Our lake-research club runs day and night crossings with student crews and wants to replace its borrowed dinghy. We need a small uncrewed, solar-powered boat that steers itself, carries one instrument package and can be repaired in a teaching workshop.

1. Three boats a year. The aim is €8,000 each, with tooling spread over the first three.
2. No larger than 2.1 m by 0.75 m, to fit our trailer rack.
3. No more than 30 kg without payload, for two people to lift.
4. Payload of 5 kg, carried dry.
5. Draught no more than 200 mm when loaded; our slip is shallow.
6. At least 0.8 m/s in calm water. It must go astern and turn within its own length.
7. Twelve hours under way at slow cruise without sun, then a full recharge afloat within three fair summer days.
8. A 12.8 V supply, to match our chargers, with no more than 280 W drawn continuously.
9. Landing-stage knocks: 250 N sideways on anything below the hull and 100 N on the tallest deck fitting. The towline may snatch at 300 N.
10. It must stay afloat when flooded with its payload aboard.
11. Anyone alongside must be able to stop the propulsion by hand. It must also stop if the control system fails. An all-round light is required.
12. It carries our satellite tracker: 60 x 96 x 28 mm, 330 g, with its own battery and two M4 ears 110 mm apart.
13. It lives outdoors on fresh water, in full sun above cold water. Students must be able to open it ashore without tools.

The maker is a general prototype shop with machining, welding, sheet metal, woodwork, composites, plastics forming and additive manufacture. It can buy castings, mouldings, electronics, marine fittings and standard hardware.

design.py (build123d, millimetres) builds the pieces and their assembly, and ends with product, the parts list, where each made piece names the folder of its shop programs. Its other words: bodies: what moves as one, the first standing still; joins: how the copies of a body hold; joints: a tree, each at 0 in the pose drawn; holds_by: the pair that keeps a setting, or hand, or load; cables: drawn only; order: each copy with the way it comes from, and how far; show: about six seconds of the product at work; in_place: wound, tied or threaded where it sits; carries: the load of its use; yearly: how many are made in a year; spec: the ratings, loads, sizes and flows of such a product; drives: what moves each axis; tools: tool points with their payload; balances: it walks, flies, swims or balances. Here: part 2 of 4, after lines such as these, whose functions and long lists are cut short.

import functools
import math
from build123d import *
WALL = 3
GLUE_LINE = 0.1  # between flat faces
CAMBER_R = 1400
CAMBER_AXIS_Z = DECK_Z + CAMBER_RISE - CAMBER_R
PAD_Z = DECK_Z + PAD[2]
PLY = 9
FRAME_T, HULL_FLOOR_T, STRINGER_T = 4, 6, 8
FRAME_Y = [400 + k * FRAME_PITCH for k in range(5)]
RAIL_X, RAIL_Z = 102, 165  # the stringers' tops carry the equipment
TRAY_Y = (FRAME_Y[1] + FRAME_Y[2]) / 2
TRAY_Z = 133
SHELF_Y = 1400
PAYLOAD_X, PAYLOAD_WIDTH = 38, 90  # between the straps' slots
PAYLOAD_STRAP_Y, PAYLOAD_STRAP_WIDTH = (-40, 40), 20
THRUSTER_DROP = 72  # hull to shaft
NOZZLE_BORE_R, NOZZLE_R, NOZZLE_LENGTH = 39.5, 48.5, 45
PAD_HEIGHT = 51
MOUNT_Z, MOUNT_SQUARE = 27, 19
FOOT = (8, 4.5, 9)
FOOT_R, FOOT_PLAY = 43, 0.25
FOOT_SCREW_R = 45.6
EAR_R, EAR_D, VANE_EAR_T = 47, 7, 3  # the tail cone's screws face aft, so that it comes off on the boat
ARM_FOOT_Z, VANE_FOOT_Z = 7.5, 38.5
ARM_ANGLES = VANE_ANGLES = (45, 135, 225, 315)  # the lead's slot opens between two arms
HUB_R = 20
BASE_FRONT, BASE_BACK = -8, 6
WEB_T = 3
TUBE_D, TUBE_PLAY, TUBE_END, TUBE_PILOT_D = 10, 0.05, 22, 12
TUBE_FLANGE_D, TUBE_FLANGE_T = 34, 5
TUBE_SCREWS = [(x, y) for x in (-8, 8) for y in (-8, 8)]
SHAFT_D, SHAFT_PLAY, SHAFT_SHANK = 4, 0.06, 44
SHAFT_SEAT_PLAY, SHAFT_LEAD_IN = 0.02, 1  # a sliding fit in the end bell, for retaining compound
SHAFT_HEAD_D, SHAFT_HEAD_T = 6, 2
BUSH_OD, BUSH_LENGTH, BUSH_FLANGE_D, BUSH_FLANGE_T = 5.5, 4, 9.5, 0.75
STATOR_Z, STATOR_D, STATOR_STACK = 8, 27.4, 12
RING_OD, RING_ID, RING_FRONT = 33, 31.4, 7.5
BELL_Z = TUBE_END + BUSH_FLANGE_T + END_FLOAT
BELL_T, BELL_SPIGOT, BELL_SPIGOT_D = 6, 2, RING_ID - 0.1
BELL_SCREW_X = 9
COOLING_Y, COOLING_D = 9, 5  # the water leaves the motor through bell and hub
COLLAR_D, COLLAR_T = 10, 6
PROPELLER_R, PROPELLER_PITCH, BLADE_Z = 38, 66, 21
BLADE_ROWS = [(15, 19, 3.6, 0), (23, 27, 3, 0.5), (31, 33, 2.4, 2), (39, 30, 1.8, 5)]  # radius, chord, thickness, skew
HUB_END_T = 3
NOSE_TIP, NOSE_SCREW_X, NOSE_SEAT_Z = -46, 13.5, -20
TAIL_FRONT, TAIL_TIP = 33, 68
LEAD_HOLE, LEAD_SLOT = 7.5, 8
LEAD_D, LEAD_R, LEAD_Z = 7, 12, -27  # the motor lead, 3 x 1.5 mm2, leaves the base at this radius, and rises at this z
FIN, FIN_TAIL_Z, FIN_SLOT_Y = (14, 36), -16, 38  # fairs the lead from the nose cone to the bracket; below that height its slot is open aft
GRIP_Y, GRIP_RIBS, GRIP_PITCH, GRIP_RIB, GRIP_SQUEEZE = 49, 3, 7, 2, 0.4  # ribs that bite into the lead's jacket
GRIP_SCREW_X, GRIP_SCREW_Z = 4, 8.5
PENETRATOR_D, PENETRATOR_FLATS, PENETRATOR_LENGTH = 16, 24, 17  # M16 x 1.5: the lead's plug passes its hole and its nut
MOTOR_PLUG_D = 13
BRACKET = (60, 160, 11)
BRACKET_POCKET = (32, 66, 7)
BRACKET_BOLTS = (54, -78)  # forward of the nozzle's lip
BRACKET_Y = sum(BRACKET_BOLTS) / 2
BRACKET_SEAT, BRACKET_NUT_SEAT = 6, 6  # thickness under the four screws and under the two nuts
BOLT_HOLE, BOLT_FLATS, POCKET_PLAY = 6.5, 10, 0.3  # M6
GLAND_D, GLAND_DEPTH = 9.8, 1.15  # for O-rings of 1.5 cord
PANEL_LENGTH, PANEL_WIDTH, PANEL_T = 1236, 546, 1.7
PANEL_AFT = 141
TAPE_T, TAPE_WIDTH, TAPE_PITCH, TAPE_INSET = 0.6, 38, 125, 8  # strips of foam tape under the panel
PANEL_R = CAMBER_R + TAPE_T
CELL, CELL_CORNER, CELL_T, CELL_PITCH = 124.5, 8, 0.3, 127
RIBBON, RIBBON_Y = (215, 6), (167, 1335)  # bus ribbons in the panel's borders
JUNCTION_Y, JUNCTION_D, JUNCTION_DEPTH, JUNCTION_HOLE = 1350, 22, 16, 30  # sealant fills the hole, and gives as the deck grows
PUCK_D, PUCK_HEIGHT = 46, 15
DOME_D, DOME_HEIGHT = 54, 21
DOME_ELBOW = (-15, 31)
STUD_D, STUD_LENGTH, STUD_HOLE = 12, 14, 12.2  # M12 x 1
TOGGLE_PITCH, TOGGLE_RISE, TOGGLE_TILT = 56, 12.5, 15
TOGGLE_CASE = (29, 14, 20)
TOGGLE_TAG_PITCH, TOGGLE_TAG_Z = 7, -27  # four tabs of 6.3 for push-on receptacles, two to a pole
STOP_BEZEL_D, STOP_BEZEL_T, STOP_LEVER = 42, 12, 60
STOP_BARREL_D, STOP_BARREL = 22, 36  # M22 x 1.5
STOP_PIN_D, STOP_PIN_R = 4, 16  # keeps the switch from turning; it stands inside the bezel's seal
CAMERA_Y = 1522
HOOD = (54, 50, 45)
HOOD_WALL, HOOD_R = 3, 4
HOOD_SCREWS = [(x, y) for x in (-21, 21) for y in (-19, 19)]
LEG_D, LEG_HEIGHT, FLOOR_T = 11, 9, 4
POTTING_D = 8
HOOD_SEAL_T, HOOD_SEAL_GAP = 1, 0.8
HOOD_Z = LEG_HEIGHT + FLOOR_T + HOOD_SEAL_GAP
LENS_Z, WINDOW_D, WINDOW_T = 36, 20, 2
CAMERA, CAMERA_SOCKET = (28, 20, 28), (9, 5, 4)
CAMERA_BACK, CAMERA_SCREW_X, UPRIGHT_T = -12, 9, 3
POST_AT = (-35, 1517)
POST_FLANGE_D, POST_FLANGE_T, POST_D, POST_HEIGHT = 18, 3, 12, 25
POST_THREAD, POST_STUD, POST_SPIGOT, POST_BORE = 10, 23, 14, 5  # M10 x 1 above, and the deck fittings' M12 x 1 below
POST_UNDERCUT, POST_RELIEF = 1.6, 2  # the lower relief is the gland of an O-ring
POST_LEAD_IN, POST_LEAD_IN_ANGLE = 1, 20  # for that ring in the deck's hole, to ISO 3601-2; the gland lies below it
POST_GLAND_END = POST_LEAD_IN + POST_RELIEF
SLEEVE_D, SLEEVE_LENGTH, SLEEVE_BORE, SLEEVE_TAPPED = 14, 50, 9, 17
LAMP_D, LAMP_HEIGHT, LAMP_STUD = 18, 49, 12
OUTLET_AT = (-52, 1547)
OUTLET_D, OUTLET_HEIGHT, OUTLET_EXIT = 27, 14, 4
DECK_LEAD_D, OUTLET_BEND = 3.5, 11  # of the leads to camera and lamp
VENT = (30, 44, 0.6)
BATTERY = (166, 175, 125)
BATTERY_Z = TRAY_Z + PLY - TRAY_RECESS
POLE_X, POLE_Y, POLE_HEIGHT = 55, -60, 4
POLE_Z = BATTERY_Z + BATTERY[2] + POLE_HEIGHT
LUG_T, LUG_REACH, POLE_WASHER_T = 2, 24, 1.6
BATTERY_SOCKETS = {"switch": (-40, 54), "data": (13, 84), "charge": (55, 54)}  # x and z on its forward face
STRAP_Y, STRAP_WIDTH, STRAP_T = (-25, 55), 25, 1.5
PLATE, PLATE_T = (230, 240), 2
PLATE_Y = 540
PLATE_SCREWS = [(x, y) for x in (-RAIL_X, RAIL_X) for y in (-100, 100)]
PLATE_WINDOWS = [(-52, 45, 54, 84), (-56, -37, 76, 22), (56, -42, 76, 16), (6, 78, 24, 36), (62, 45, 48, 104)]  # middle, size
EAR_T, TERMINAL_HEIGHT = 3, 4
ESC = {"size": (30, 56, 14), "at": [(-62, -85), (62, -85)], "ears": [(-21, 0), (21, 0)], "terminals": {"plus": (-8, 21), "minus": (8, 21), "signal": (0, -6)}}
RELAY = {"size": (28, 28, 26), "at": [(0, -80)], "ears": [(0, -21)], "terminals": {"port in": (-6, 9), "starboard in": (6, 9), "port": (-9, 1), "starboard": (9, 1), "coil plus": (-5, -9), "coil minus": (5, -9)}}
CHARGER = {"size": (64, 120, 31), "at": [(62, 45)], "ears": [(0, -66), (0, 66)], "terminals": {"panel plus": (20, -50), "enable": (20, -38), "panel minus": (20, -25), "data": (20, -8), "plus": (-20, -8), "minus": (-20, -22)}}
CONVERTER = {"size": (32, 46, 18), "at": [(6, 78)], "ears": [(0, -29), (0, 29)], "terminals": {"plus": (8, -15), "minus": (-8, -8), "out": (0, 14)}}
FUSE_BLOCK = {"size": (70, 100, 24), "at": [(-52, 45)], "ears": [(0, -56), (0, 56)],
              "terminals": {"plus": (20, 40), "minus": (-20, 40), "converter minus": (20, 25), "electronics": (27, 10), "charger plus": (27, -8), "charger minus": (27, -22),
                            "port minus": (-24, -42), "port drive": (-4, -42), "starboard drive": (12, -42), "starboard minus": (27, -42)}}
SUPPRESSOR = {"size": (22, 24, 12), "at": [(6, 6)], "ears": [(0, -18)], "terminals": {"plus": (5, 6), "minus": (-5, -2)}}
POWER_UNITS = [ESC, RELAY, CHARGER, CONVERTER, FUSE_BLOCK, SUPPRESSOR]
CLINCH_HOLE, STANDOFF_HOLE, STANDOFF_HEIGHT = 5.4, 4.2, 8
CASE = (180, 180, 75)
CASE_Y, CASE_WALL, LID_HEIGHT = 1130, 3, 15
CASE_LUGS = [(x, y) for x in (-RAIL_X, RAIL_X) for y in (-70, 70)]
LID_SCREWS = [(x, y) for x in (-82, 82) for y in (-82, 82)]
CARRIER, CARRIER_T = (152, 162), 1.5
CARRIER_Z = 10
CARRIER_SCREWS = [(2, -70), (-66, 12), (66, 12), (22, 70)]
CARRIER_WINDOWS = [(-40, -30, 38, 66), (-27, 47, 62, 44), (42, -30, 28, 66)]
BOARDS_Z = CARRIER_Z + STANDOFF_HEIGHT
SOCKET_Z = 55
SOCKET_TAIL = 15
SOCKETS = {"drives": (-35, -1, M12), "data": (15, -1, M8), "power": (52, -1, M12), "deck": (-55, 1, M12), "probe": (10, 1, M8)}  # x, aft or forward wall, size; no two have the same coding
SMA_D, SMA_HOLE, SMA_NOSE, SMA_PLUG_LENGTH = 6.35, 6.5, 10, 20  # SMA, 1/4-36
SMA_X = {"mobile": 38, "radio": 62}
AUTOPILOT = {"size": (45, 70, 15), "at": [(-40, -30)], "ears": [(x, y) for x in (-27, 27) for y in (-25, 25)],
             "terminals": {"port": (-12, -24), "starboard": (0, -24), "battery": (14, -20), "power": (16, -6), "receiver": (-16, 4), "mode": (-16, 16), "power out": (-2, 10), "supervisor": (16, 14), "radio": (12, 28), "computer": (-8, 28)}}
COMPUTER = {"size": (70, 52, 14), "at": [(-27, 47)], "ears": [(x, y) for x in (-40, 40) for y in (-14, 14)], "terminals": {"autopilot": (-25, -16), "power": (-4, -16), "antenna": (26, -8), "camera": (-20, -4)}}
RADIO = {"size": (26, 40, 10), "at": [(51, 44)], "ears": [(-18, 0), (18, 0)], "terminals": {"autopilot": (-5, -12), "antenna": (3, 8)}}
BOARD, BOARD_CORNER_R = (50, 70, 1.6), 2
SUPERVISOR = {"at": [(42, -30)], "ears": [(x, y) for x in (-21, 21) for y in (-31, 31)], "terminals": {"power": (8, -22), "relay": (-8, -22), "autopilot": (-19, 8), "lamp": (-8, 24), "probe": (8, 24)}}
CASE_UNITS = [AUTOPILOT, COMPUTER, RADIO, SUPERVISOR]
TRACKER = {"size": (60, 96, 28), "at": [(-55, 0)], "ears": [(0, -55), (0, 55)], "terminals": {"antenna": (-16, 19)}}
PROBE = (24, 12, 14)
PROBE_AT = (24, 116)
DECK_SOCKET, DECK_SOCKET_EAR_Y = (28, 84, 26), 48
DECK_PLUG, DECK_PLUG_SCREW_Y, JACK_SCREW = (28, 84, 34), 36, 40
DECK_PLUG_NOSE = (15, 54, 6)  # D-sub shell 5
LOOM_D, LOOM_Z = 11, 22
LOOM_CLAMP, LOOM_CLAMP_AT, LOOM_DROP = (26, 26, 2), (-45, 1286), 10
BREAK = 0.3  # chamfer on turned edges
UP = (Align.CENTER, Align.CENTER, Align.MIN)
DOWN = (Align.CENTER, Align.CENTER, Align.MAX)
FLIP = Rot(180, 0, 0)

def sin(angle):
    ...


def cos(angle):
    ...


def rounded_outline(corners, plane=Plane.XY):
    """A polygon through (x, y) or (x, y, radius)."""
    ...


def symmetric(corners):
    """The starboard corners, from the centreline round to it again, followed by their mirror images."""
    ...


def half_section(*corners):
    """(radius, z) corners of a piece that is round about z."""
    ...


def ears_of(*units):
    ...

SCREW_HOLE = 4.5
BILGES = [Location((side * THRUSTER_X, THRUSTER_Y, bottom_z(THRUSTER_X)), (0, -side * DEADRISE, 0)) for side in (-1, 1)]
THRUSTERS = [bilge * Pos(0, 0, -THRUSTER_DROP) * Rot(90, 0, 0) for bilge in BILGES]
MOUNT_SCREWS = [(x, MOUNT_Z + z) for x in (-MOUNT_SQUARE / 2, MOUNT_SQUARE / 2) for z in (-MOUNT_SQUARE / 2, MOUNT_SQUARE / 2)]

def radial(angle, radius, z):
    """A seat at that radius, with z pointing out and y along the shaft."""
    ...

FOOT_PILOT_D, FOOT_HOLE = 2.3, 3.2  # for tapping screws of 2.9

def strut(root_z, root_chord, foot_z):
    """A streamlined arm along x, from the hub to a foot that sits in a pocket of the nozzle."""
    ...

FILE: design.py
def make_nozzle():
    bore, outside, length = NOZZLE_BORE_R, NOZZLE_R, NOZZLE_LENGTH
    with BuildPart() as nozzle:
        with BuildSketch(Plane.XZ.offset(-PAD_HEIGHT)):
            with Locations((0, MOUNT_Z)):
                RectangleRounded(MOUNT_SQUARE + 12, MOUNT_SQUARE + 12, 6)
        extrude(amount=7)  # mounting pad
        revolve(half_section((bore, 10, 14), (bore + 4, 0, 2.5), (outside, 0, 2.5), (outside, 15, 20), (outside - 1, 22, 20), (outside - 1, length, 1.5), (bore + 4, length, 1.5), (bore, length - 10, 14)), Axis.Z)
        with PolarLocations(EAR_R, len(VANE_ANGLES), VANE_ANGLES[0]):  # bosses for the tail cone's ears
            with Locations((0, 0, length - 10)):
                Cylinder(EAR_D / 2, 10, align=UP)
                Cone(0.2, EAR_D / 2, 9, align=DOWN)
                Cylinder(FOOT_PILOT_D / 2, 10, align=UP, mode=Mode.SUBTRACT)
        for angles, z in ((ARM_ANGLES, ARM_FOOT_Z - FOOT[2] / 2), (VANE_ANGLES, VANE_FOOT_Z + FOOT[2] / 2 - FOOT_PLAY)):
            with Locations(*[radial(angle, FOOT_R + FOOT_PLAY, z) for angle in angles]):
                Box(FOOT[0] + 2 * FOOT_PLAY, 2 * FOOT[2], 7, align=DOWN, mode=Mode.SUBTRACT)  # pockets, open toward the nozzle's end
        with Locations(*[radial(angle, FOOT_SCREW_R, ARM_FOOT_Z) for angle in ARM_ANGLES]):
            Cylinder(6.2 / 2, 8, align=UP, mode=Mode.SUBTRACT)
            Cylinder(FOOT_HOLE / 2, 8, mode=Mode.SUBTRACT)
        with Locations(*[Location((x, PAD_HEIGHT, z), (90, 0, 0)) for x, z in MOUNT_SCREWS]):
            Cylinder(4 / 2, 7.5, align=UP, mode=Mode.SUBTRACT)  # heat-set inserts M3
    return nozzle.part


def lead_slot():
    """Open to the rim of base and bearing tube: the stator's lead is laid in from the side, with its penetrator and plug on."""
    with BuildSketch() as slot:
        with Locations((0, HUB_R)):
            SlotCenterToCenter(2 * (HUB_R - LEAD_R), LEAD_SLOT, rotation=90)
    return slot.sketch


def make_motor_base():
    front, back, rim, bore = BASE_FRONT, BASE_BACK, HUB_R - 2.5, TUBE_PILOT_D / 2 + 0.15
    with BuildPart() as base:
        revolve(half_section((bore, -WEB_T), (rim, -WEB_T), (rim, front), (HUB_R, front), (HUB_R, back), (rim, back), (rim, 0), (bore + 0.5, 0), (bore, -0.5)), Axis.Z)
        with PolarLocations(0, len(ARM_ANGLES), ARM_ANGLES[0]):
            add(strut((front + back) / 2, back - front - 0.6, ARM_FOOT_Z))
        with Locations(*[radial(angle, FOOT_R, ARM_FOOT_Z) for angle in ARM_ANGLES]):
            Cylinder(FOOT_PILOT_D / 2, 8, align=DOWN, mode=Mode.SUBTRACT)
        with Locations((-NOSE_SCREW_X, 0, front), (NOSE_SCREW_X, 0, front)):
            Cylinder(4.5, -front, align=UP)
            Cylinder(4 / 2, 6, align=UP, mode=Mode.SUBTRACT)  # heat-set inserts M3
        with Locations(*TUBE_SCREWS):
            Hole(3.5 / 2, WEB_T)
        with Locations((0, -LEAD_R)):
            Hole(LEAD_HOLE / 2 + 0.5, 8)  # for cooling water
        extrude(lead_slot(), amount=-front, both=True, mode=Mode.SUBTRACT)
    return base.part


def make_bearing_tube():
    """Carries stator and bushes true to each other. A moulded base has it in one piece; a printed one can't hold the air gap"""
    bore, pilot, flange, seat = BUSH_OD / 2, TUBE_PILOT_D / 2, TUBE_FLANGE_D / 2, (TUBE_D - TUBE_PLAY) / 2  # the bushes are sold oversize for a bore of H7
    with BuildPart() as tube:
        revolve(half_section((bore, BASE_FRONT + BREAK), (bore + BREAK, BASE_FRONT), (pilot - BREAK, BASE_FRONT), (pilot, BASE_FRONT + BREAK), (pilot, 0), (flange, 0), (flange, TUBE_FLANGE_T),
                             (pilot, TUBE_FLANGE_T), (pilot, STATOR_Z), (seat, STATOR_Z), (seat, TUBE_END - BREAK), (seat - BREAK, TUBE_END), (bore + BREAK, TUBE_END), (bore, TUBE_END - BREAK)), Axis.Z)
        with Locations(*TUBE_SCREWS):
            Hole(3 / 2)  # M3
        with Locations((0, -LEAD_R)):
            Hole(LEAD_HOLE / 2)  # for cooling water
        extrude(lead_slot(), amount=TUBE_FLANGE_T, mode=Mode.SUBTRACT)
    return tube.part


def make_lead_bedding():
    """Elastic sealant that shuts the slot over the lead, and keeps it off the rotor; it is cut out to change the stator."""
    with BuildPart() as bedding:
        extrude(Pos(0, 0, -WEB_T) * lead_slot(), amount=WEB_T + TUBE_FLANGE_T)
        Cylinder(HUB_R, 4 * TUBE_FLANGE_T, mode=Mode.INTERSECT)
        with Locations((0, LEAD_R)):
            Hole((LEAD_D + GLUE_LINE) / 2)
    return bedding.part


GRIP_SEATS = [Location((GRIP_SCREW_X, GRIP_Y, LEAD_Z + way * GRIP_SCREW_Z), (0, 90, 0)) for way in (-1, 1)]
FROM_CORNER = (Align.MIN, Align.MIN, Align.CENTER)
BEHIND_LEAD = (Align.CENTER, Align.MAX, Align.MIN)


def lead_fin(root):
    """The whole fin, from that height to just under the bracket, with the lead's way through it."""
    top = THRUSTER_DROP - BRACKET[2] - 0.5
    with BuildPart() as fin:
        with BuildSketch(Plane.XZ.offset(-top)):
            with Locations((0, LEAD_Z)):
                Ellipse(FIN[0] / 2, FIN[1] / 2)
                Circle(LEAD_HOLE / 2, mode=Mode.SUBTRACT)
        extrude(amount=top - root)
        with Locations(*[Location((0, GRIP_Y + (k - (GRIP_RIBS - 1) / 2) * GRIP_PITCH, LEAD_Z), (90, 0, 0)) for k in range(GRIP_RIBS)]):
            Cylinder(LEAD_SLOT / 2, GRIP_RIB)
            Cylinder(LEAD_D / 2 - GRIP_SQUEEZE, GRIP_RIB, mode=Mode.SUBTRACT)
    return fin.part


def lead_way(end):
    """The room for the lead's bend, from the fin's bore aft to that z."""
    with BuildPart() as way:
        with BuildSketch(Plane.XZ):
            with Locations((0, LEAD_Z)):
                Circle(LEAD_SLOT / 2)
                Rectangle(LEAD_SLOT, end - LEAD_Z, align=(Align.CENTER, Align.MIN))
        extrude(amount=-FIN_SLOT_Y)
    return way.part


def make_lead_clamp():
    """The other side and the tail of the nose cone's fin; its two screws close the ribs on the lead."""
    tail = FIN_TAIL_Z + FOOT_PLAY
    with BuildPart() as room:
        with Locations((0, 0, LEAD_Z)):
            Box(FIN[0], THRUSTER_DROP, 2 * FIN[1], align=FROM_CORNER)
        with Locations((0, FIN_SLOT_Y - FOOT_PLAY, tail)):
            Box(FIN[0], FIN_SLOT_Y, FIN[1], align=BEHIND_LEAD)
    with BuildPart() as clamp:
        add(lead_fin(HUB_R + 1 + FOOT_PLAY))
        add(room.part, mode=Mode.INTERSECT)
        add(lead_way(tail), mode=Mode.SUBTRACT)
        with Locations(*GRIP_SEATS):
            Cylinder(6.2 / 2, FIN[0], align=UP, mode=Mode.SUBTRACT)
            Hole(FOOT_HOLE / 2)
    return clamp.part


def make_nose_cone():
    with BuildPart() as nose:
        add(lead_fin(0))
        with Locations((0, HUB_R + 1, LEAD_Z)):
            Box(FIN[0], THRUSTER_DROP, 2 * FIN[1], align=FROM_CORNER, mode=Mode.SUBTRACT)  # room for the lead's clamp
        with Locations((0, FIN_SLOT_Y, FIN_TAIL_Z)):
            Box(FIN[0], FIN_SLOT_Y, FIN[1], align=BEHIND_LEAD, mode=Mode.SUBTRACT)
        with Locations(*GRIP_SEATS):
            Hole(FOOT_PILOT_D / 2)
        with BuildSketch(Plane.XZ):
            with BuildLine():
                Polyline((0, NOSE_TIP), (0, BASE_FRONT), (HUB_R, BASE_FRONT), (HUB_R, BASE_FRONT - 6))
                Spline((HUB_R, BASE_FRONT - 6), (15, NOSE_TIP + 14), (0, NOSE_TIP), tangents=((0, -1), (-1, -0.45)))
            make_face()
        revolve(axis=Axis.Z)
        revolve(half_section((0, BASE_FRONT - 20), (8.2, BASE_FRONT - 14), (8.2, BASE_FRONT - 0.5), (8.7, BASE_FRONT), (0, BASE_FRONT)), Axis.Z, mode=Mode.SUBTRACT)  # room for the collar
        with Locations((-NOSE_SCREW_X, 0, NOSE_SEAT_Z), (NOSE_SCREW_X, 0, NOSE_SEAT_Z)):
            Cylinder(6.4 / 2, 30, align=DOWN, mode=Mode.SUBTRACT)
            Cylinder(3.4 / 2, 30, mode=Mode.SUBTRACT)
        add(lead_way(BASE_FRONT), mode=Mode.SUBTRACT)
    return nose.part


def make_tail_cone():
    shoulder, inner, top = VANE_FOOT_Z + FOOT[2] / 2, FOOT_R - FOOT[1], NOZZLE_LENGTH + VANE_EAR_T
    with BuildPart() as vane:
        add(strut(VANE_FOOT_Z, FOOT[2] - 0.4, VANE_FOOT_Z))
        extrude(half_section((inner, shoulder), (FOOT_R, shoulder), (FOOT_R, NOZZLE_LENGTH), (EAR_R, NOZZLE_LENGTH), (EAR_R, top), (inner, top, 3)), amount=FOOT[0] / 2, both=True)
        with Locations((EAR_R, 0, NOZZLE_LENGTH)):
            Cylinder(FOOT[0] / 2, VANE_EAR_T, align=UP)
            Hole(FOOT_HOLE / 2)
    with BuildPart() as tail:
        with BuildSketch(Plane.XZ):
            with BuildLine():
                Polyline((0, TAIL_TIP), (0, TAIL_TIP - 5), (13, TAIL_TIP - 16), (HUB_R - 3, shoulder), (HUB_R - 3, TAIL_FRONT), (HUB_R, TAIL_FRONT), (HUB_R, shoulder))
                Spline((HUB_R, shoulder), (14, TAIL_TIP - 11), (0, TAIL_TIP), tangents=((0, 1), (-1, 0.6)))
            make_face()
        revolve(axis=Axis.Z)
        with PolarLocations(0, len(VANE_ANGLES), VANE_ANGLES[0]):
            add(vane.part)
    return tail.part


def make_right_propeller():
    seat = BELL_Z + BELL_T
    with BuildPart() as blade:
        for radius, chord, thickness, skew in BLADE_ROWS:
            rise = math.degrees(math.atan(PROPELLER_PITCH / (2 * math.pi * max(radius, HUB_R))))
            with BuildSketch(Plane((radius, skew * cos(rise), BLADE_Z + skew * sin(rise)), x_dir=(0, cos(rise), sin(rise)), z_dir=(1, 0, 0))):
                Ellipse(chord / 2, thickness / 2)
        loft()
        Cylinder(PROPELLER_R, 4 * BLADE_Z, rotation=(0, 0, 180), mode=Mode.INTERSECT)
    with BuildPart() as propeller:
        revolve(half_section((0, BASE_BACK + 1), (HUB_R, BASE_BACK + 1), (HUB_R, seat + HUB_END_T, 1), (0, seat + HUB_END_T)), Axis.Z)
        with PolarLocations(0, 3, 60):
            add(blade.part)
        Cylinder(RING_OD / 2 + 0.2, seat, align=UP, mode=Mode.SUBTRACT)  # slides over the magnet ring
        chamfer(propeller.edges().filter_by(GeomType.CIRCLE).group_by(Axis.Z)[0].sort_by(SortBy.RADIUS)[0], 0.6)
        with Locations((-BELL_SCREW_X, 0), (BELL_SCREW_X, 0)):
            Hole(3.4 / 2)
        with Locations((0, -COOLING_Y), (0, COOLING_Y)):
            Hole(COOLING_D / 2)
        Hole(8 / 2)  # room for the shaft's head
    return propeller.part


def make_left_propeller():
    with BuildPart() as propeller:
        add(make_right_propeller())
        mirror(about=Plane.XZ, mode=Mode.REPLACE)
    return propeller.part


def make_end_bell():
    bore, spigot, rim = SHAFT_D / 2, BELL_SPIGOT_D / 2, RING_OD / 2
    with BuildPart() as bell:
        revolve(half_section((bore, BREAK), (bore + BREAK, 0), (spigot - BREAK, 0), (spigot, BREAK), (spigot, BELL_SPIGOT), (rim, BELL_SPIGOT), (rim, BELL_T),
                             (bore + BREAK, BELL_T), (bore, BELL_T - BREAK)), Axis.Z)
        with Locations((-BELL_SCREW_X, 0), (BELL_SCREW_X, 0)):
            Hole(3 / 2)  # M3
        with Locations((0, -COOLING_Y), (0, COOLING_Y)):
            Hole(COOLING_D / 2)
    return bell.part


def make_shaft():
    """Runs in the bushes. It slides into the end bell up to its head, which takes the thrust astern, and is set in retaining compound."""
    journal, seat, head = (SHAFT_D - SHAFT_PLAY) / 2, (SHAFT_D - SHAFT_SEAT_PLAY) / 2, SHAFT_HEAD_D / 2
    step, end = SHAFT_SHANK - BELL_T, SHAFT_SHANK + SHAFT_HEAD_T
    with BuildPart() as shaft:
        revolve(half_section((0, 0), (journal - BREAK, 0), (journal, BREAK), (journal, step), (seat, step + SHAFT_LEAD_IN), (seat, SHAFT_SHANK),
                             (head, SHAFT_SHANK), (head, end - BREAK), (head - BREAK, end), (0, end)), Axis.Z)
    return shaft.part


def make_collar():
    with BuildPart() as collar:
        Cylinder(COLLAR_D / 2, COLLAR_T, align=UP)
        chamfer(collar.edges().sort_by(Axis.Z)[-1], BREAK)
        Hole(SHAFT_D / 2)
        with Locations(radial(0, 0, COLLAR_T / 2)):
            Cylinder(3 / 2, COLLAR_D, align=UP, mode=Mode.SUBTRACT)  # M3
    return collar.part


def make_thruster_bracket():
    """z = 0 lies on the hull, y points forward."""
    width, length, thickness = BRACKET
    sole = PAD_HEIGHT - THRUSTER_DROP
    with BuildPart() as bracket:
        with BuildSketch():
            with Locations((0, BRACKET_Y)):
                Ellipse(width / 2, length / 2)
        extrude(amount=-thickness)
        fillet(bracket.faces().sort_by(Axis.Z)[0].edges(), 3)
        for z, chord in ((-thickness, 66), (sole, 54)):  # faired pylon
            with BuildSketch(Plane.XY.offset(z)):
                with Locations((0, -MOUNT_Z)):
                    Ellipse(17.5, chord / 2)
        loft()
        with Locations(*[(x, -z, sole + BRACKET_SEAT) for x, z in MOUNT_SCREWS]):
            Cylinder(6.6 / 2, -sole, align=UP, mode=Mode.SUBTRACT)
            Hole(3.4 / 2)
        with Locations(*[(0, y) for y in BRACKET_BOLTS]):
            Hole(BOLT_HOLE / 2)
        with BuildSketch(Plane.XY.offset(-BRACKET_NUT_SEAT)):  # the pockets keep both nuts and the penetrator from turning: all three are tightened from inside the hull
            with Locations(*[(0, y) for y in BRACKET_BOLTS]):
                RegularPolygon((BOLT_FLATS + POCKET_PLAY) / 2, 6, major_radius=False)
        extrude(amount=-thickness, mode=Mode.SUBTRACT)
        with BuildSketch():
            with Locations((0, -MOUNT_Z)):
                RectangleRounded(*BRACKET_POCKET[:2], 10)
        extrude(amount=-BRACKET_POCKET[2], mode=Mode.SUBTRACT)  # lightening
        with BuildSketch():
            with Locations((0, -LEAD_Z)):
                RegularPolygon(PENETRATOR_FLATS / 2 + POCKET_PLAY, 6, major_radius=False)
        extrude(amount=-thickness, mode=Mode.SUBTRACT)
    return bracket.part


def make_stator():
    with BuildPart() as stator:
        with BuildSketch():
            Circle(STATOR_D / 2)
            with PolarLocations(STATOR_D / 2, 9, 10):
                Rectangle(3, 1.6, mode=Mode.SUBTRACT)  # slots
        extrude(amount=STATOR_STACK)
        with BuildSketch(Plane.XY.offset(-1.5)):
            with PolarLocations(10, 9, 90):
                RectangleRounded(5, 4.6, 1.2)  # coils
        extrude(amount=STATOR_STACK + 3)
        Hole(TUBE_D / 2)
    return stator.part


def make_magnet_ring():
    with BuildPart() as ring:
        Cylinder(RING_ID / 2, STATOR_STACK, align=UP)
        with PolarLocations(RING_ID / 2, 12):
            Box(4, 1.4, STATOR_STACK, align=UP, mode=Mode.SUBTRACT)  # gaps between the twelve magnets
        Hole(STATOR_D / 2 + 0.4)
        with BuildSketch(Plane.XY.offset(RING_FRONT - STATOR_Z)):
            Circle(RING_OD / 2)
            Circle(RING_ID / 2, mode=Mode.SUBTRACT)
        extrude(amount=BELL_Z + BELL_SPIGOT - RING_FRONT)
    return ring.part


def make_bush():
    end, bore, outside = BUSH_FLANGE_T - BUSH_LENGTH, SHAFT_D / 2, BUSH_OD / 2
    with BuildPart() as bush:
        revolve(half_section((bore, end), (outside - 0.3, end), (outside, end + 0.5), (outside, 0), (BUSH_FLANGE_D / 2, 0), (BUSH_FLANGE_D / 2, BUSH_FLANGE_T), (bore + 0.2, BUSH_FLANGE_T), (bore, BUSH_FLANGE_T - 0.2)), Axis.Z)
    return bush.part


def make_penetrator():
    """Potted on the lead; z = 0 lies on the hull's outside."""
    radius = PENETRATOR_D / 2
    with BuildPart() as penetrator:
        with BuildSketch():
            RegularPolygon(PENETRATOR_FLATS / 2, 6, major_radius=False)
        extrude(amount=-8)
        Cylinder(radius + 2.8, GLAND_DEPTH, align=DOWN, mode=Mode.SUBTRACT)  # groove for the O-ring
        revolve(half_section((0, -GLAND_DEPTH), (radius + 0.8, -GLAND_DEPTH), (radius + 0.8, 0), (radius, 0), (radius, PENETRATOR_LENGTH - 1), (radius - 1, PENETRATOR_LENGTH), (0, PENETRATOR_LENGTH)), Axis.Z)
        Hole(LEAD_HOLE / 2)
    return penetrator.part


# ---- Solar panel and deck fittings

def curved_strip(radius, thickness, width):
    """A section across the camber; its inner face touches the origin."""
    angle = math.degrees(width / radius / 2)
    with BuildSketch(Plane.XZ) as strip:
        with BuildLine():
            inner, outer = (CenterArc((0, -radius), r, 90 - angle, 2 * angle) for r in (radius, radius + thickness))
            Line(inner @ 0, outer @ 0)
            Line(inner @ 1, outer @ 1)
        make_face()
    return strip.sketch


def make_panel_laminate():
    with BuildPart() as panel:
        extrude(curved_strip(PANEL_R, PANEL_T, PANEL_WIDTH), amount=PANEL_LENGTH, dir=(0, 1, 0))
        with Locations((0, JUNCTION_Y - PANEL_AFT, -JUNCTION_DEPTH)):
            Cylinder(JUNCTION_D / 2, JUNCTION_DEPTH + PANEL_T / 2, align=UP)  # potted junction
    return panel.part


def make_panel_tape():
    with BuildPart() as tape:
        extrude(curved_strip(CAMBER_R, TAPE_T, TAPE_WIDTH), amount=PANEL_LENGTH - 2 * (TAPE_INSET + TAPE_WIDTH), dir=(0, 1, 0))
    return tape.part


def make_end_tape():
    """Shuts the channels between the long strips."""
    with BuildPart() as tape:
        extrude(curved_strip(CAMBER_R, TAPE_T, 4 * TAPE_PITCH + TAPE_WIDTH), amount=TAPE_WIDTH / 2, both=True)
    return tape.part


def make_junction_tape():
    """The forward strip, round the panel's junction."""
    with BuildPart() as tape:
        add(make_end_tape())
        Hole(JUNCTION_HOLE / 2)
    return tape.part


def make_junction_seal():
    """Elastic sealant between the panel's junction and the deck"""
    with BuildPart() as seal:
        extrude(Pos(0, 0, -WALL) * curved_strip(CAMBER_R - WALL, WALL + TAPE_T, 2 * JUNCTION_HOLE), amount=JUNCTION_HOLE, both=True)
        Cylinder((JUNCTION_HOLE - GLUE_LINE) / 2, JUNCTION_DEPTH, mode=Mode.INTERSECT)
        Hole((JUNCTION_D + GLUE_LINE) / 2)
    return seal.part


def make_bus_ribbon():
    with BuildPart() as ribbon:
        extrude(curved_strip(PANEL_R + PANEL_T, CELL_T, RIBBON[0]), amount=RIBBON[1] / 2, both=True)
    return ribbon.part


def make_solar_cell():
    with BuildPart() as cell:
        extrude(curved_strip(PANEL_R + PANEL_T, CELL_T, CELL), amount=CELL / 2, both=True)
        Box(*[(CELL - CELL_CORNER) / cos(45)] * 2, 20, rotation=(0, 0, 45), mode=Mode.INTERSECT)
    return cell.part


def make_antenna_puck():
    with BuildPart() as puck:
        revolve(half_section((0, -STUD_LENGTH), (STUD_D / 2, -STUD_LENGTH), (STUD_D / 2, 0), (PUCK_D / 2, 0), (PUCK_D / 2, PUCK_HEIGHT - 1.5, 2.5), (0, PUCK_HEIGHT)), Axis.Z)
    return puck.part


def make_receiver_dome():
    radius, elbow = DOME_D / 2, Vector(DOME_ELBOW)
    with BuildPart() as dome:
        revolve(half_section((0, -STUD_LENGTH), (STUD_D / 2, -STUD_LENGTH), (STUD_D / 2, 0), (radius - 8, 0), (radius + 1, 9, 3.5), (radius - 13, DOME_HEIGHT, 22), (0, DOME_HEIGHT)), Axis.Z)
        with Locations(Plane((0, 0, 10), z_dir=elbow).location):
            Cylinder(3.5, elbow.length, align=UP)  # cable tail
        revolve(Pos(elbow) * half_section((0, -6), (3, -6), (3, 0), (5.5, 0), (5.5, 17, 4), (0, 17)), Axis(elbow, (0, 0, 1)))  # its elbow leads down through the deck
    return dome.part


TOGGLE_PIVOT = Location((0, 0, 5), (TOGGLE_TILT, 0, 0))  # above the deck's outside


def make_toggle_switch():
    """z = 0 lies on the deck's inside"""
    with BuildPart() as switch:
        Box(*TOGGLE_CASE, align=DOWN)
        Cylinder(STUD_D / 2, WALL + 7, align=UP)
        with Locations(Pos(0, 0, WALL) * TOGGLE_PIVOT):
            Cylinder(2, 14, align=UP)
        with Locations((0, 0, TOGGLE_TAG_Z)):
            with GridLocations(TOGGLE_TAG_PITCH, 0, 4, 1):
                Box(0.8, 6.3, 8, align=UP)
    return switch.part


def make_toggle_boot():
    """Rubber boot with a moulded-in nut."""
    with BuildPart() as boot:
        revolve(half_section((0, 0), (10, 0), (10, 5, 3), (6.5, 11, 4), (0, 12)), Axis.Z)
        with Locations(TOGGLE_PIVOT):
            Cylinder(3.5, 15, align=UP)
            with Locations((0, 0, 15)):
                Sphere(3.5)
            Cylinder(2.2, 14.5, align=UP, mode=Mode.SUBTRACT)
        Cylinder(STUD_D / 2, 7.4, align=UP, mode=Mode.SUBTRACT)
    return boot.part


def make_stop_switch():
    """z = 0 lies on the transom's outside."""
    barrel = STOP_BARREL_D / 2
    with BuildPart() as switch:
        revolve(half_section((0, -STOP_BARREL), (barrel, -STOP_BARREL, 1), (barrel, 0), (STOP_BEZEL_D / 2, 0), (STOP_BEZEL_D / 2, 5, 2), (13, STOP_BEZEL_T, 2), (4.05, STOP_BEZEL_T), (4.05, -10), (0, -10)), Axis.Z)
        with Locations((0, 0, -STOP_BARREL)):
            Box(12, 7, 6, align=DOWN)  # two-pole socket
        with Locations((0, -STOP_PIN_R)):
            Cylinder(STOP_PIN_D / 2, WALL - 0.2, align=DOWN)
    return switch.part


def make_stop_lever():
    with BuildPart() as lever:
        revolve(half_section((0, -9.9), (4, -9.9), (4, STOP_BEZEL_T), (10, STOP_BEZEL_T), (10, STOP_BEZEL_T + 12, 2.5), (4, STOP_BEZEL_T + 12), (4, STOP_BEZEL_T + 10), (0, STOP_BEZEL_T + 10)), Axis.Z)
        with Locations(radial(0, 5, STOP_BEZEL_T + 5.5)):
            Cone(5, 4, STOP_LEVER - 5, align=UP)
        fillet(lever.faces().sort_by(Axis.X)[-1].edges(), 2.5)
        with Locations((0, 0, STOP_BEZEL_T)):
            Cylinder(3 / 2, 10, align=UP, mode=Mode.SUBTRACT)  # for the screw in its hub
    return lever.part


def make_camera_foot():
    floor = LEG_HEIGHT + FLOOR_T
    with BuildPart() as foot:
        with BuildSketch(Plane.XY.offset(LEG_HEIGHT)):
            RectangleRounded(*HOOD[:2], HOOD_R)
        extrude(amount=FLOOR_T)
        with Locations(*HOOD_SCREWS):
            Cylinder(LEG_D / 2, LEG_HEIGHT, align=UP)
            Hole(SCREW_HOLE / 2)
        with Locations((0, CAMERA_BACK - UPRIGHT_T / 2, floor)):
            Box(CAMERA[0], UPRIGHT_T, LENS_Z - floor + 8, align=UP)  # carries the camera
        with Locations(*[Location((x, CAMERA_BACK, LENS_Z), (90, 0, 0)) for x in (-CAMERA_SCREW_X, CAMERA_SCREW_X)]):
            Hole(3.4 / 2)
        Hole(POTTING_D / 2)
    return foot.part

def make_potting():
    """Resin round the camera's lead, which comes in along x"""
    with BuildPart() as potting:
        with Locations((0, 0, LEG_HEIGHT + HOOD_SEAL_GAP)):
            Cylinder(POTTING_D / 2 - 0.05, FLOOR_T, align=UP)
        with BuildLine(Plane.XZ):
            FilletPolyline((0, LENS_Z), (0, OUTLET_EXIT), (-OUTLET_D, OUTLET_EXIT), radius=OUTLET_BEND)
        with BuildSketch(Plane.XY.offset(LENS_Z)):
            Circle(DECK_LEAD_D / 2 + 0.1)
        sweep(mode=Mode.SUBTRACT)
    return potting.part


def hood_room():
    """The room inside the camera hood, between its four screw bosses."""
    x, y = HOOD[0] / 2 - HOOD_WALL, HOOD[1] / 2 - HOOD_WALL
    boss_x, boss_y = (v - 5 for v in HOOD_SCREWS[-1])
    half = [(boss_x, -y, 1), (boss_x, -boss_y, 4), (x, -boss_y, 1), (x, boss_y, 1), (boss_x, boss_y, 4), (boss_x, y, 1)]
    return rounded_outline(symmetric(half))


def make_camera_hood():
    with BuildPart() as hood:
        with BuildSketch():
            RectangleRounded(*HOOD[:2], HOOD_R)
        extrude(amount=HOOD[2])
        fillet(hood.faces().sort_by(Axis.Z)[-1].edges(), 2)
        extrude(hood_room(), amount=HOOD[2] - HOOD_WALL, dir=(0, 0, 1), mode=Mode.SUBTRACT)
        with Locations(*HOOD_SCREWS):
            Cylinder(5 / 2, 10, align=UP, mode=Mode.SUBTRACT)  # heat-set inserts M4
        with Locations(Location((0, HOOD[1] / 2, LENS_Z - HOOD_Z), (-90, 0, 0))):  # window
            Cylinder(WINDOW_D / 2 + 4, WINDOW_T, align=UP)
            Cylinder(WINDOW_D / 2 + 0.5, WINDOW_T, align=UP, mode=Mode.SUBTRACT)
            Cylinder(WINDOW_D / 2 - 3, 3 * HOOD_WALL, mode=Mode.SUBTRACT)
    return hood.part


def make_camera_gasket():
    with BuildPart() as gasket:
        with BuildSketch():
            RectangleRounded(*HOOD[:2], HOOD_R)
            add(hood_room(), mode=Mode.SUBTRACT)
            with Locations(*HOOD_SCREWS):
                Circle(SCREW_HOLE / 2, mode=Mode.SUBTRACT)
        extrude(amount=HOOD_SEAL_T)
    return gasket.part


def make_camera():
    """Looks along y from its back at y = 0"""
    with BuildPart() as camera:
        Box(*CAMERA, align=(Align.CENTER, Align.MIN, Align.CENTER))
        with Locations(Location((0, CAMERA[1], 0), (-90, 0, 0))):
            Cylinder(7, 11, align=UP)
        with Locations((0, -CAMERA_BACK, -CAMERA[2] / 2)):
            Box(*CAMERA_SOCKET, align=DOWN)  # keyed socket for its lead
        with Locations(*[Location((x, 0, 0), (-90, 0, 0)) for x in (-CAMERA_SCREW_X, CAMERA_SCREW_X)]):
            Cylinder(3 / 2, 7, align=UP, mode=Mode.SUBTRACT)
    return camera.part


def make_disc(diameter, thickness, bore=0):
    """A window, a washer or a spacer."""
    with BuildPart() as disc:
        Cylinder(diameter / 2, thickness, align=UP)
        if bore:
            Hole(bore / 2)
    return disc.part


def make_post_foot():
    stud, spigot, undercut, bore, top = STUD_D / 2, POST_THREAD / 2, POST_UNDERCUT / 2, POST_BORE / 2, POST_HEIGHT + POST_SPIGOT
    with BuildPart() as foot:
        revolve(half_section((bore, BREAK - POST_STUD), (bore + BREAK, -POST_STUD), (stud - 1, -POST_STUD), (stud, 1 - POST_STUD),
                             (stud, -POST_GLAND_END), (stud - undercut, -POST_GLAND_END), (stud - undercut, -POST_LEAD_IN), (stud, -POST_LEAD_IN), (stud, 0), (POST_FLANGE_D / 2, 0),
                             (POST_FLANGE_D / 2, POST_FLANGE_T), (POST_D / 2, POST_FLANGE_T), (POST_D / 2, POST_HEIGHT), (spigot - undercut, POST_HEIGHT), (spigot - undercut, POST_HEIGHT + POST_RELIEF),
                             (spigot, POST_HEIGHT + POST_RELIEF), (spigot, top - 1), (spigot - 1, top), (bore + BREAK, top), (bore, top - BREAK)), Axis.Z)
    return foot.part


def make_post_sleeve():
    with BuildPart() as sleeve:
        Cylinder(SLEEVE_D / 2, SLEEVE_LENGTH, align=UP)
        chamfer(sleeve.edges().filter_by(GeomType.CIRCLE), BREAK)
        Hole(SLEEVE_BORE / 2)
        with Locations((0, 0, 0), (0, 0, SLEEVE_LENGTH - SLEEVE_TAPPED)):
            Cylinder(POST_THREAD / 2, SLEEVE_TAPPED, align=UP, mode=Mode.SUBTRACT)  # M10 x 1 in both ends
    return sleeve.part


def make_lamp():
    with BuildPart() as lamp:
        revolve(half_section((0, -LAMP_STUD), (POST_THREAD / 2, -LAMP_STUD), (POST_THREAD / 2, 0), (SLEEVE_D / 2, 0), (LAMP_D / 2, 3), (LAMP_D / 2, LAMP_HEIGHT), (0, LAMP_HEIGHT)), Axis.Z)
    return lamp.part


def make_lamp_cap():
    with BuildPart() as cap:
        revolve(half_section((0, 0), (LAMP_D / 2, 0), (LAMP_D / 2, 4, 2.5), (0, 5)), Axis.Z)
    return cap.part


def make_cable_outlet():
    """The lead comes up the stud and leaves along x."""
    with BuildPart() as outlet:
        revolve(half_section((0, -STUD_LENGTH), (STUD_D / 2, -STUD_LENGTH), (STUD_D / 2, 0), (OUTLET_D / 2, 0), (OUTLET_D / 2, OUTLET_HEIGHT, 2), (0, OUTLET_HEIGHT)), Axis.Z)
        with BuildLine(Plane.XZ):
            FilletPolyline((0, -STUD_LENGTH), (0, OUTLET_EXIT), (OUTLET_D, OUTLET_EXIT), radius=OUTLET_BEND)
        with BuildSketch(Plane.XY.offset(-STUD_LENGTH)):
            Circle(DECK_LEAD_D / 2 + 0.3)
        sweep(mode=Mode.SUBTRACT)
    return outlet.part


def make_vent_patch():
    with BuildPart() as vent:
        with BuildSketch():
            RectangleRounded(*VENT[:2], 3)
        extrude(amount=VENT[2])
    return vent.part


def make_towing_eye():
    """M6 x 30; its ring stands upright"""
    with BuildPart() as eye:
        revolve(half_section((0, -30), (2.4, -30), (3, -29.4), (3, 0), (8.5, 0), (8.5, 2.5), (2, 5), (0, 5)), Axis.Z)
        with Locations(Location((0, 0, 14.5), (0, 90, 0))):
            Torus(11, 3)
    return eye.part


def make_drain_nut():
    """A nut on a wide base, sold for bonding"""
    with BuildPart() as nut:
        add(make_nut(6, BOLT_FLATS, 6))
        Cylinder(20 / 2, 1.2, align=UP)
        Hole(6 / 2)
    return nut.part


# ---- Supply and electronics

def make_battery():
    with BuildPart() as battery:
        with BuildSketch():
            RectangleRounded(*BATTERY[:2], 6)
        extrude(amount=BATTERY[2])
        with Locations(*[(x, POLE_Y, BATTERY[2] + POLE_HEIGHT) for x in (-POLE_X, POLE_X)]):
            Cylinder(8, POLE_HEIGHT, align=DOWN)
            Cylinder(6 / 2, 12, align=DOWN, mode=Mode.SUBTRACT)  # M6
        with Locations(*[(x, BATTERY[1] / 2, z) for x, z in BATTERY_SOCKETS.values()]):
            Box(8, 2 * TERMINAL_HEIGHT, 7)
    return battery.part


def make_pole_cover():
    """A soft cap that is pushed onto a pole; the lug leaves toward -y."""
    with BuildPart() as cover:
        revolve(half_section((7.9, -POLE_HEIGHT), (10, -POLE_HEIGHT), (10, 11, 3), (0, 11), (0, 9), (7.9, 9)), Axis.Z)
        with Locations((0, -10, LUG_T + 0.3)):
            Box(9, 10, 10, align=DOWN, mode=Mode.SUBTRACT)
    return cover.part


def strap_loop(span, height, width):
    """Webbing drawn tight round a block that stands on z = 0."""
    with BuildPart() as loop:
        with BuildSketch(Plane.XZ):
            with Locations((0, height / 2)):
                RectangleRounded(span + 2 * STRAP_T, height + 2 * STRAP_T, STRAP_T)
                Rectangle(span, height, mode=Mode.SUBTRACT)
        extrude(amount=width / 2, both=True)
    return loop.part


def make_battery_strap():
    height = BATTERY_Z + BATTERY[2] - TRAY_Z
    with BuildPart() as strap:
        add(strap_loop(BATTERY[0], height, STRAP_WIDTH))
        with Locations((0, 0, height + STRAP_T)):
            Box(40, STRAP_WIDTH + 6, 7, align=UP)  # cam buckle
    return strap.part


def make_payload_strap():
    """Drawn tight on the empty shelf."""
    with BuildPart() as strap:
        add(strap_loop(PAYLOAD_WIDTH + 2 * STRAP_T, PLY, PAYLOAD_STRAP_WIDTH))
        with Locations((0, 0, PLY + STRAP_T)):
            Box(24, PAYLOAD_STRAP_WIDTH + 6, 6, align=UP)  # ladder buckle
    return strap.part


def make_battery_lug(body=(8, 12, 7)):
    """A ring for M6, with its barrel or fuse body toward -y."""
    with BuildPart() as lug:
        with BuildSketch():
            Circle(7)
            Rectangle(8, LUG_REACH, align=(Align.CENTER, Align.MAX))
            Circle(6.4 / 2, mode=Mode.SUBTRACT)
        extrude(amount=LUG_T)
        with Locations((0, body[1] / 2 - LUG_REACH)):
            Box(*body, align=UP)
    return lug.part


def make_terminal_fuse():
    return make_battery_lug((18, 13, 14))


def make_power_plate():
    with BuildPart() as plate:
        with BuildSketch():
            RectangleRounded(*PLATE, 8)
            for x, y, *size in PLATE_WINDOWS:
                with Locations((x, y)):
                    RectangleRounded(*size, 6, mode=Mode.SUBTRACT)
        extrude(amount=PLATE_T)
        with Locations(*PLATE_SCREWS):
            Hole(4 / 2)
        with Locations(*ears_of(*POWER_UNITS)):
            Hole(CLINCH_HOLE / 2)
    return plate.part


def make_board_carrier():
    with BuildPart() as carrier:
        with BuildSketch():
            RectangleRounded(*CARRIER, 12)
            for x, y, *size in CARRIER_WINDOWS:
                with Locations((x, y)):
                    RectangleRounded(*size, 6, mode=Mode.SUBTRACT)
        extrude(amount=CARRIER_T)
        with Locations(*CARRIER_SCREWS):
            Hole(3.4 / 2)
        with Locations(*ears_of(*CASE_UNITS)):
            Hole(STANDOFF_HOLE / 2)
    return carrier.part


def make_supervisor_board():
    with BuildPart() as board:
        with BuildSketch():
            RectangleRounded(*BOARD[:2], BOARD_CORNER_R)
        extrude(amount=BOARD[2])
        with Locations(*SUPERVISOR["ears"]):
            Hole(3.2 / 2)
    return board.part


def cased_unit(unit, screw):
    """A bought unit: its case, ears for screws of that size, and a keyed socket for each lead."""
    with BuildPart() as case:
        Box(*unit["size"], align=UP)
        fillet(case.edges().filter_by(Axis.Z), 3)
        chamfer(case.faces().sort_by(Axis.Z)[-1].edges(), 1)
        with Locations(*unit["ears"]):
            Cylinder(2 * screw - 1, EAR_T, align=UP)
            Hole(screw / 2 + 0.2)
        with Locations(*[(x, y, unit["size"][2]) for x, y in unit["terminals"].values()]):
            Box(7, 6, TERMINAL_HEIGHT, align=UP)
    return case.part


def make_speed_controller():
    width, length, height = ESC["size"]
    with BuildPart() as esc:
        add(cased_unit(ESC, 4))
        with Locations((0, -length / 2, height / 2)):
            Cylinder(MOTOR_PLUG_D / 2, 8, rotation=(90, 0, 0))  # keyed three-pole socket for the motor lead
        with Locations(*[(x, -6, height) for x in (-11, -7, 7, 11)]):
            Box(1.5, 32, 4, align=UP)  # fins
    return esc.part


def make_relay():
    return cased_unit(RELAY, 4.2)


def make_charger():
    with BuildPart() as charger:
        add(cased_unit(CHARGER, 4))
        with Locations((0, 28, CHARGER["size"][2])):
            with GridLocations(7, 0, 8, 1):
                Box(2, 50, 5, align=UP)  # fins
    return charger.part


def make_converter():
    return cased_unit(CONVERTER, 4)


def make_suppressor():
    return cased_unit(SUPPRESSOR, 4)


def make_fuse_block():
    with BuildPart() as block:
        add(cased_unit(FUSE_BLOCK, 4))
        with Locations((0, -8, FUSE_BLOCK["size"][2])):
            with GridLocations(0, 14, 1, 4):
                Box(19, 5, 9, align=UP)  # blade fuses
    return block.part


def make_autopilot():
    return cased_unit(AUTOPILOT, 3)


def make_computer():
    return cased_unit(COMPUTER, 3.2)


def make_radio():
    return cased_unit(RADIO, 3.2)


def make_tracker():
    return cased_unit(TRACKER, 4.2)


def make_bilge_probe():
    """Its back lies on y = 0; the two pins end at z = 0."""
    with BuildPart() as probe:
        with Locations((0, PROBE[1] / 2, 4)):
            Box(*PROBE, align=UP)
            with GridLocations(10, 0, 2, 1):
                Cylinder(1, 4, align=DOWN)
    return probe.part


def case_seat(x, way):
    """A socket's seat on the case's aft (-1) or forward (1) wall."""
    return Location((x, way * CASE[1] / 2, SOCKET_Z), (-90 * way, 0, 0))


SOCKET_SEATS = {name: case_seat(x, way) for name, (x, way, _) in SOCKETS.items()}
SMA_SEATS = {name: case_seat(x, 1) for name, x in SMA_X.items()}


def case_walls(height):
    """The case or its lid: a floor, four walls and the bosses of the lid's screws."""
    with BuildPart() as walls:
        with BuildSketch():
            RectangleRounded(*CASE[:2], 8)
        extrude(amount=height)
        with BuildSketch(Plane.XY.offset(CASE_WALL)):
            RectangleRounded(CASE[0] - 2 * CASE_WALL, CASE[1] - 2 * CASE_WALL, 5)
            with Locations(*LID_SCREWS):
                Circle(6, mode=Mode.SUBTRACT)
        extrude(amount=height, mode=Mode.SUBTRACT)
    return walls.part


def make_case():
    with BuildPart() as case:
        add(case_walls(CASE[2]))
        with Locations(*CASE_LUGS):
            Box(26, 18, CASE_WALL, align=UP)
            Hole(4 / 2)
        with Locations(*[(x, y, CARRIER_Z) for x, y in CARRIER_SCREWS]):
            Cylinder(4.5, CARRIER_Z - CASE_WALL, align=DOWN)
            Cylinder(3 / 2, 7, align=DOWN, mode=Mode.SUBTRACT)
        with Locations(*[(x, y, CASE[2]) for x, y in LID_SCREWS]):
            Cylinder(4 / 2, 12, align=DOWN, mode=Mode.SUBTRACT)
        for name, (_, _, size) in SOCKETS.items():
            with Locations(SOCKET_SEATS[name]):
                Cylinder(size["thread"] / 2 + 0.1, 3 * CASE_WALL, mode=Mode.SUBTRACT)
        with Locations(*SMA_SEATS.values()):
            Cylinder(SMA_HOLE / 2, 3 * CASE_WALL, mode=Mode.SUBTRACT)
    return case.part


LID_SEAL_T, LID_SEAL_GAP = 2, 1.6


def make_case_lid():
    """Lies on its back."""
    with BuildPart() as lid:
        add(case_walls(LID_HEIGHT - LID_SEAL_GAP))
        with Locations(*LID_SCREWS):
            Hole(SCREW_HOLE / 2)
    return lid.part


def make_lid_seal():
    with BuildPart() as seal:
        extrude(make_case_lid().faces().sort_by(Axis.Z)[-1], amount=LID_SEAL_T)
    return seal.part


def make_socket(size, pins=False):
    """Its flange seals on the case's wall at z = 0. With pins, it has a threaded nose for the lead's coupling nut."""
    thread, mate, flange, face = size["thread"] / 2, size["mate"] / 2, size["flange"] / 2, size["face"]
    end = face + size["reach"] + 0.5 if pins else face - size["reach"] - 0.5
    with BuildPart() as socket:
        revolve(half_section((0, -SOCKET_TAIL), (thread / 2, -SOCKET_TAIL), (thread / 2, -12), (thread, -12), (thread, 0), (flange, 0), (flange, face, 0.4), (mate, face), (mate, end), (0, end)), Axis.Z)
    return socket.part


def make_plug(size, pins=True):
    """z = 0 lies on its socket's seat. With pins, its ring screws into the socket; without, its nut screws over the socket's nose."""
    mate, body, face, reach = size["mate"] / 2, size["body"] / 2, size["face"], size["reach"]
    end = face - reach + size["length"]
    front = [(0, face - reach), (mate, face - reach), (mate, face), (mate + 1, face), (mate + 1, face + 4.5), (body, face + 4.5)] if pins else [(0, face + reach + 0.5), (mate, face + reach + 0.5), (mate, face + 1), (body, face + 1)]
    with BuildPart() as plug:
        revolve(half_section(*front, (body, end - 10), (body - 1, end - 10), (body - 1, end, 1), (0, end)), Axis.Z)
    return plug.part


def make_deck_socket():
    """24 mixed contacts in a surface housing; the hull's leads leave by its ends."""
    with BuildPart() as socket:
        Box(*DECK_SOCKET, align=UP)
        fillet(socket.edges().filter_by(Axis.Z), 2)
        with GridLocations(0, 2 * DECK_SOCKET_EAR_Y, 1, 2):
            Cylinder(7, EAR_T, align=UP)
            Hole(4 / 2)
        with BuildSketch(Plane.XY.offset(DECK_SOCKET[2])):
            Trapezoid(DECK_PLUG_NOSE[1] + 1, DECK_PLUG_NOSE[0] + 0.4, 80, rotation=90)
            with GridLocations(0, 2 * DECK_PLUG_SCREW_Y, 1, 2):
                Circle(3 / 2)  # M3
        extrude(amount=-DECK_PLUG_NOSE[2] - 1, mode=Mode.SUBTRACT)
    return socket.part


def make_deck_plug():
    """z = 0 lies on its socket's top. The loom leaves by the port side, and the heads of the jack screws stand free above the hood."""
    with BuildPart() as plug:
        with BuildSketch():
            RectangleRounded(*DECK_PLUG[:2], 2)
        extrude(amount=DECK_PLUG[2])
        chamfer(plug.edges().group_by(Axis.Z)[-1], 1)
        with BuildSketch():
            Trapezoid(DECK_PLUG_NOSE[1], DECK_PLUG_NOSE[0], 80, rotation=90)
        extrude(amount=-DECK_PLUG_NOSE[2])
        with GridLocations(0, 2 * DECK_PLUG_SCREW_Y, 1, 2):
            Hole(3.4 / 2)
        with Locations((-DECK_PLUG[0] / 2, 0, LOOM_Z)):
            Cylinder(LOOM_D / 2 + 2, 3, rotation=(0, 90, 0))  # cord grip
    return plug.part


def make_loom_clamp():
    """Hangs from z = 0; its tie is drawn tight round the loom, which runs along y."""
    with BuildPart() as clamp:
        with BuildSketch():
            RectangleRounded(*LOOM_CLAMP[:2], 4)
        extrude(amount=-LOOM_CLAMP[2])
        with BuildSketch(Plane.XZ):
            with Locations((0, -LOOM_DROP)):
                Circle(LOOM_D / 2 + 1.5)
                Rectangle(LOOM_D, LOOM_DROP, align=(Align.CENTER, Align.MIN))
                Circle((LOOM_D + GLUE_LINE) / 2, mode=Mode.SUBTRACT)
        extrude(amount=4, both=True)
    return clamp.part


def make_antenna_socket():
    with BuildPart() as socket:
        with BuildSketch():
            RegularPolygon(11 / 2, 6, major_radius=False)
        extrude(amount=3)
        with Locations((0, 0, -SOCKET_TAIL)):
            Cylinder(SMA_D / 2, SOCKET_TAIL + SMA_NOSE, align=UP)
    return socket.part


def make_antenna_plug():
    """Its coupling nut screws onto the socket's nose, whose end lies at z = 0."""
    nut = SMA_D / 2 + 1.5
    with BuildPart() as plug:
        revolve(half_section((0, 0), (SMA_D / 2, 0), (SMA_D / 2, -6), (nut, -6), (nut, 5), (nut - 1, 6), (nut - 1, 12), (nut / 2, SMA_PLUG_LENGTH), (0, SMA_PLUG_LENGTH)), Axis.Z)
    return plug.part


# ---- Standard parts

def make_screw(d, length, head_d, head_h, crown, key=0, point=0):
    """crown: how much of the head's height is rounded; key: hexagon socket, else a cross recess; point: of a tapping screw."""
    tip = [(0.1 * d, -length), (d / 2, point - length)] if point else [(0.38 * d, -length), (d / 2, 0.12 * d - length)]
    with BuildPart() as screw:
        with BuildSketch(Plane.XZ):
            with BuildLine():
                Polyline((0, head_h), (0, -length), *tip, (d / 2, 0), (head_d / 2, 0), (head_d / 2, head_h - crown))
                RadiusArc((head_d / 2, head_h - crown), (head_d / 2 - crown, head_h), -1.2 * crown)
                Line((head_d / 2 - crown, head_h), (0, head_h))
            make_face()
        revolve(axis=Axis.Z)
        with BuildSketch(Plane.XY.offset(head_h)):
            if key:
                RegularPolygon(key / 2, 6, major_radius=False)
            else:
                Rectangle(0.8 * d, 0.2 * d)
                Rectangle(0.2 * d, 0.8 * d)
        extrude(amount=-0.55 * head_h, mode=Mode.SUBTRACT)
    return screw.part


def make_cap_screw(length):
    return make_screw(3, length, 5.5, 3, 0.3, key=2.5)  # ISO 4762, M3


def make_button_screw(length):
    return make_screw(6, length, 10.5, 3.3, 2.8, key=4)  # ISO 7380, M6


def make_pan_screw(d, length):
    return make_screw(d, length, *{3: (5.6, 2.4, 1.2), 4: (8, 3.1, 1.6), 6: (12, 4.6, 2.4)}[d])  # ISO 7045


def make_tapping_screw(d, length):
    return make_screw(d, length, 1.89 * d, 0.83 * d, 0.33 * d, point=0.8 * d)


def make_flange_bolt():
    """DIN 6921, M6 x 25, with a smooth face."""
    with BuildPart() as bolt:
        add(make_nut(6, BOLT_FLATS, 6.6, flange=14.2))
        revolve(half_section((0, -25), (2.3, -25), (3, -24), (3, 6.6), (0, 6.6)), Axis.Z)
    return bolt.part


def make_thumb_screw():
    """A jack screw M3, with a head as DIN 464."""
    with BuildPart() as screw:
        revolve(half_section((0, -JACK_SCREW), (1.2, -JACK_SCREW), (1.5, 0.3 - JACK_SCREW), (1.5, 0), (3, 0), (3, 5), (6, 5, 0.3), (6, 7.5, 0.3), (0, 7.5)), Axis.Z)
    return screw.part


def make_set_screw():
    with BuildPart() as screw:
        Cylinder(3 / 2, 3, align=DOWN)
        chamfer(screw.edges().sort_by(Axis.Z)[0], 0.35)
        with BuildSketch():
            RegularPolygon(1.5 / 2, 6, major_radius=False)
        extrude(amount=-1.2, mode=Mode.SUBTRACT)
    return screw.part


def make_wing_screw():
    """DIN 316, M5 x 20."""
    span, height, boss, lobe = 26, 13, 6.5, 4.3
    with BuildPart() as screw:
        Cone(11 / 2, 9 / 2, boss, align=UP)
        for side in (-1, 1):
            wing = [(1, 1.3), (4, 1.3), (span / 2 + 2, height - 2.5, lobe - 1), (span / 2 - 6, height + 2, lobe - 1), (1, boss - 0.6)]
            extrude(rounded_outline([(side * x, *rest) for x, *rest in wing], Plane.XZ), amount=1.2, both=True)
        Cylinder(5 / 2, 20, align=DOWN)
        chamfer(screw.edges().group_by(Axis.Z)[0], 0.5)
    return screw.part


def make_nut(d, flats, height, flange=0, collar=0):
    """A hexagon nut; flange: the diameter of its flange; collar: the height of a nylon insert's."""
    corner = flats / 2 / cos(30)
    with BuildPart() as nut:
        with BuildSketch():
            RegularPolygon(flats / 2, 6, major_radius=False)
        extrude(amount=height)
        revolve(half_section((0, 0), (flats / 2, 0), (corner + 0.1, 0.065 * flats), (corner + 0.1, height - 0.065 * flats), (flats / 2, height), (0, height)), Axis.Z, mode=Mode.INTERSECT)
        if flange:
            revolve(half_section((0, 0), (flange / 2, 0), (flange / 2, 0.2 * d), (flats / 2 - 0.2, 0.37 * d), (0, 0.37 * d)), Axis.Z)
        if collar:
            with Locations((0, 0, height)):
                Cone(0.47 * flats, 0.4 * flats, collar, align=UP)
        Hole(d / 2)
    return nut.part


def make_insert(d, length):
    with BuildPart() as insert:
        Cylinder((d + 1) / 2, length, align=DOWN)
        Hole(d / 2)
    return insert.part


def make_clinch_nut():
    with BuildPart() as nut:
        revolve(half_section((2, -0.9), (CLINCH_HOLE / 2, -0.9), (CLINCH_HOLE / 2, 0), (3.95, 0), (3.95, 2), (2, 2)), Axis.Z)
    return nut.part


def make_o_ring(bore, cord):
    with BuildPart() as ring:
        Torus((bore + cord) / 2, cord / 2)
    return ring.part


# ---- Places

def across(y, thickness):
    """A flat piece standing across the boat, centred on y."""
    return Plane.XZ.offset(-y - thickness / 2).location


def along(x, thickness):
    """A flat piece standing fore and aft, centred on x."""
    return Plane.YZ.offset(x - thickness / 2).location


def on_camber(arc, y, radius):
    """So far round the camber from its crown."""
    return Pos(0, y, CAMBER_AXIS_Z) * Rot(0, math.degrees(arc / radius), 0) * Pos(0, 0, radius)


def in_thrusters(*places):
    return [thruster * place for thruster in THRUSTERS for place in places]


PORT, STARBOARD = THRUSTERS
PLATE_TOP = Pos(0, PLATE_Y, RAIL_Z + PLATE_T)
CASE_FLOOR = Pos(0, CASE_Y, RAIL_Z)
BOARDS = CASE_FLOOR * Pos(0, 0, BOARDS_Z)
SHELF_TOP = Pos(0, SHELF_Y, RAIL_Z + PLY)
DECK_SOCKET_SEAT = SHELF_TOP * Pos(-RAIL_X, 0)
DECK_PLUG_SEAT = DECK_SOCKET_SEAT * Pos(0, 0, DECK_SOCKET[2])
LOOM_SEAT = on_camber(*LOOM_CLAMP_AT, CAMBER_R - WALL - GLUE_LINE)
CAMERA_SEAT = Pos(0, CAMERA_Y, PAD_Z)
CAMERA_FOOT = CAMERA_SEAT * Pos(0, 0, HOOD_SEAL_GAP)
POST = Pos(*POST_AT, PAD_Z)
OUTLET_WAY = Vector(-OUTLET_AT[0], CAMERA_Y - OUTLET_AT[1]).normalized()
OUTLET = Plane((*OUTLET_AT, PAD_Z), x_dir=OUTLET_WAY, z_dir=(0, 0, 1)).location
PROBE_SEAT = Pos(PROBE_AT[0], FRAME_Y[3] + FRAME_T / 2, PROBE_AT[1])
PLUS_POLE, MINUS_POLE = (Pos(x, TRAY_Y + POLE_Y, POLE_Z) for x in (POLE_X, -POLE_X))
BOLT_SEATS = [bilge * Pos(0, y) for bilge in BILGES for y in BRACKET_BOLTS]
LEAD_SEATS = [bilge * Pos(0, -LEAD_Z) for bilge in BILGES]
MOUNT_SEATS = [Location((x, PAD_HEIGHT, z), (-90, 0, 0)) for x, z in MOUNT_SCREWS]
FOOT_SEATS = [radial(angle, FOOT_SCREW_R, ARM_FOOT_Z) for angle in ARM_ANGLES] + [Rot(0, 0, angle) * Pos(EAR_R, 0, NOZZLE_LENGTH + VANE_EAR_T) for angle in VANE_ANGLES]
NOSE_SEATS = [Pos(x, 0) * FLIP for x in (-NOSE_SCREW_X, NOSE_SCREW_X)]
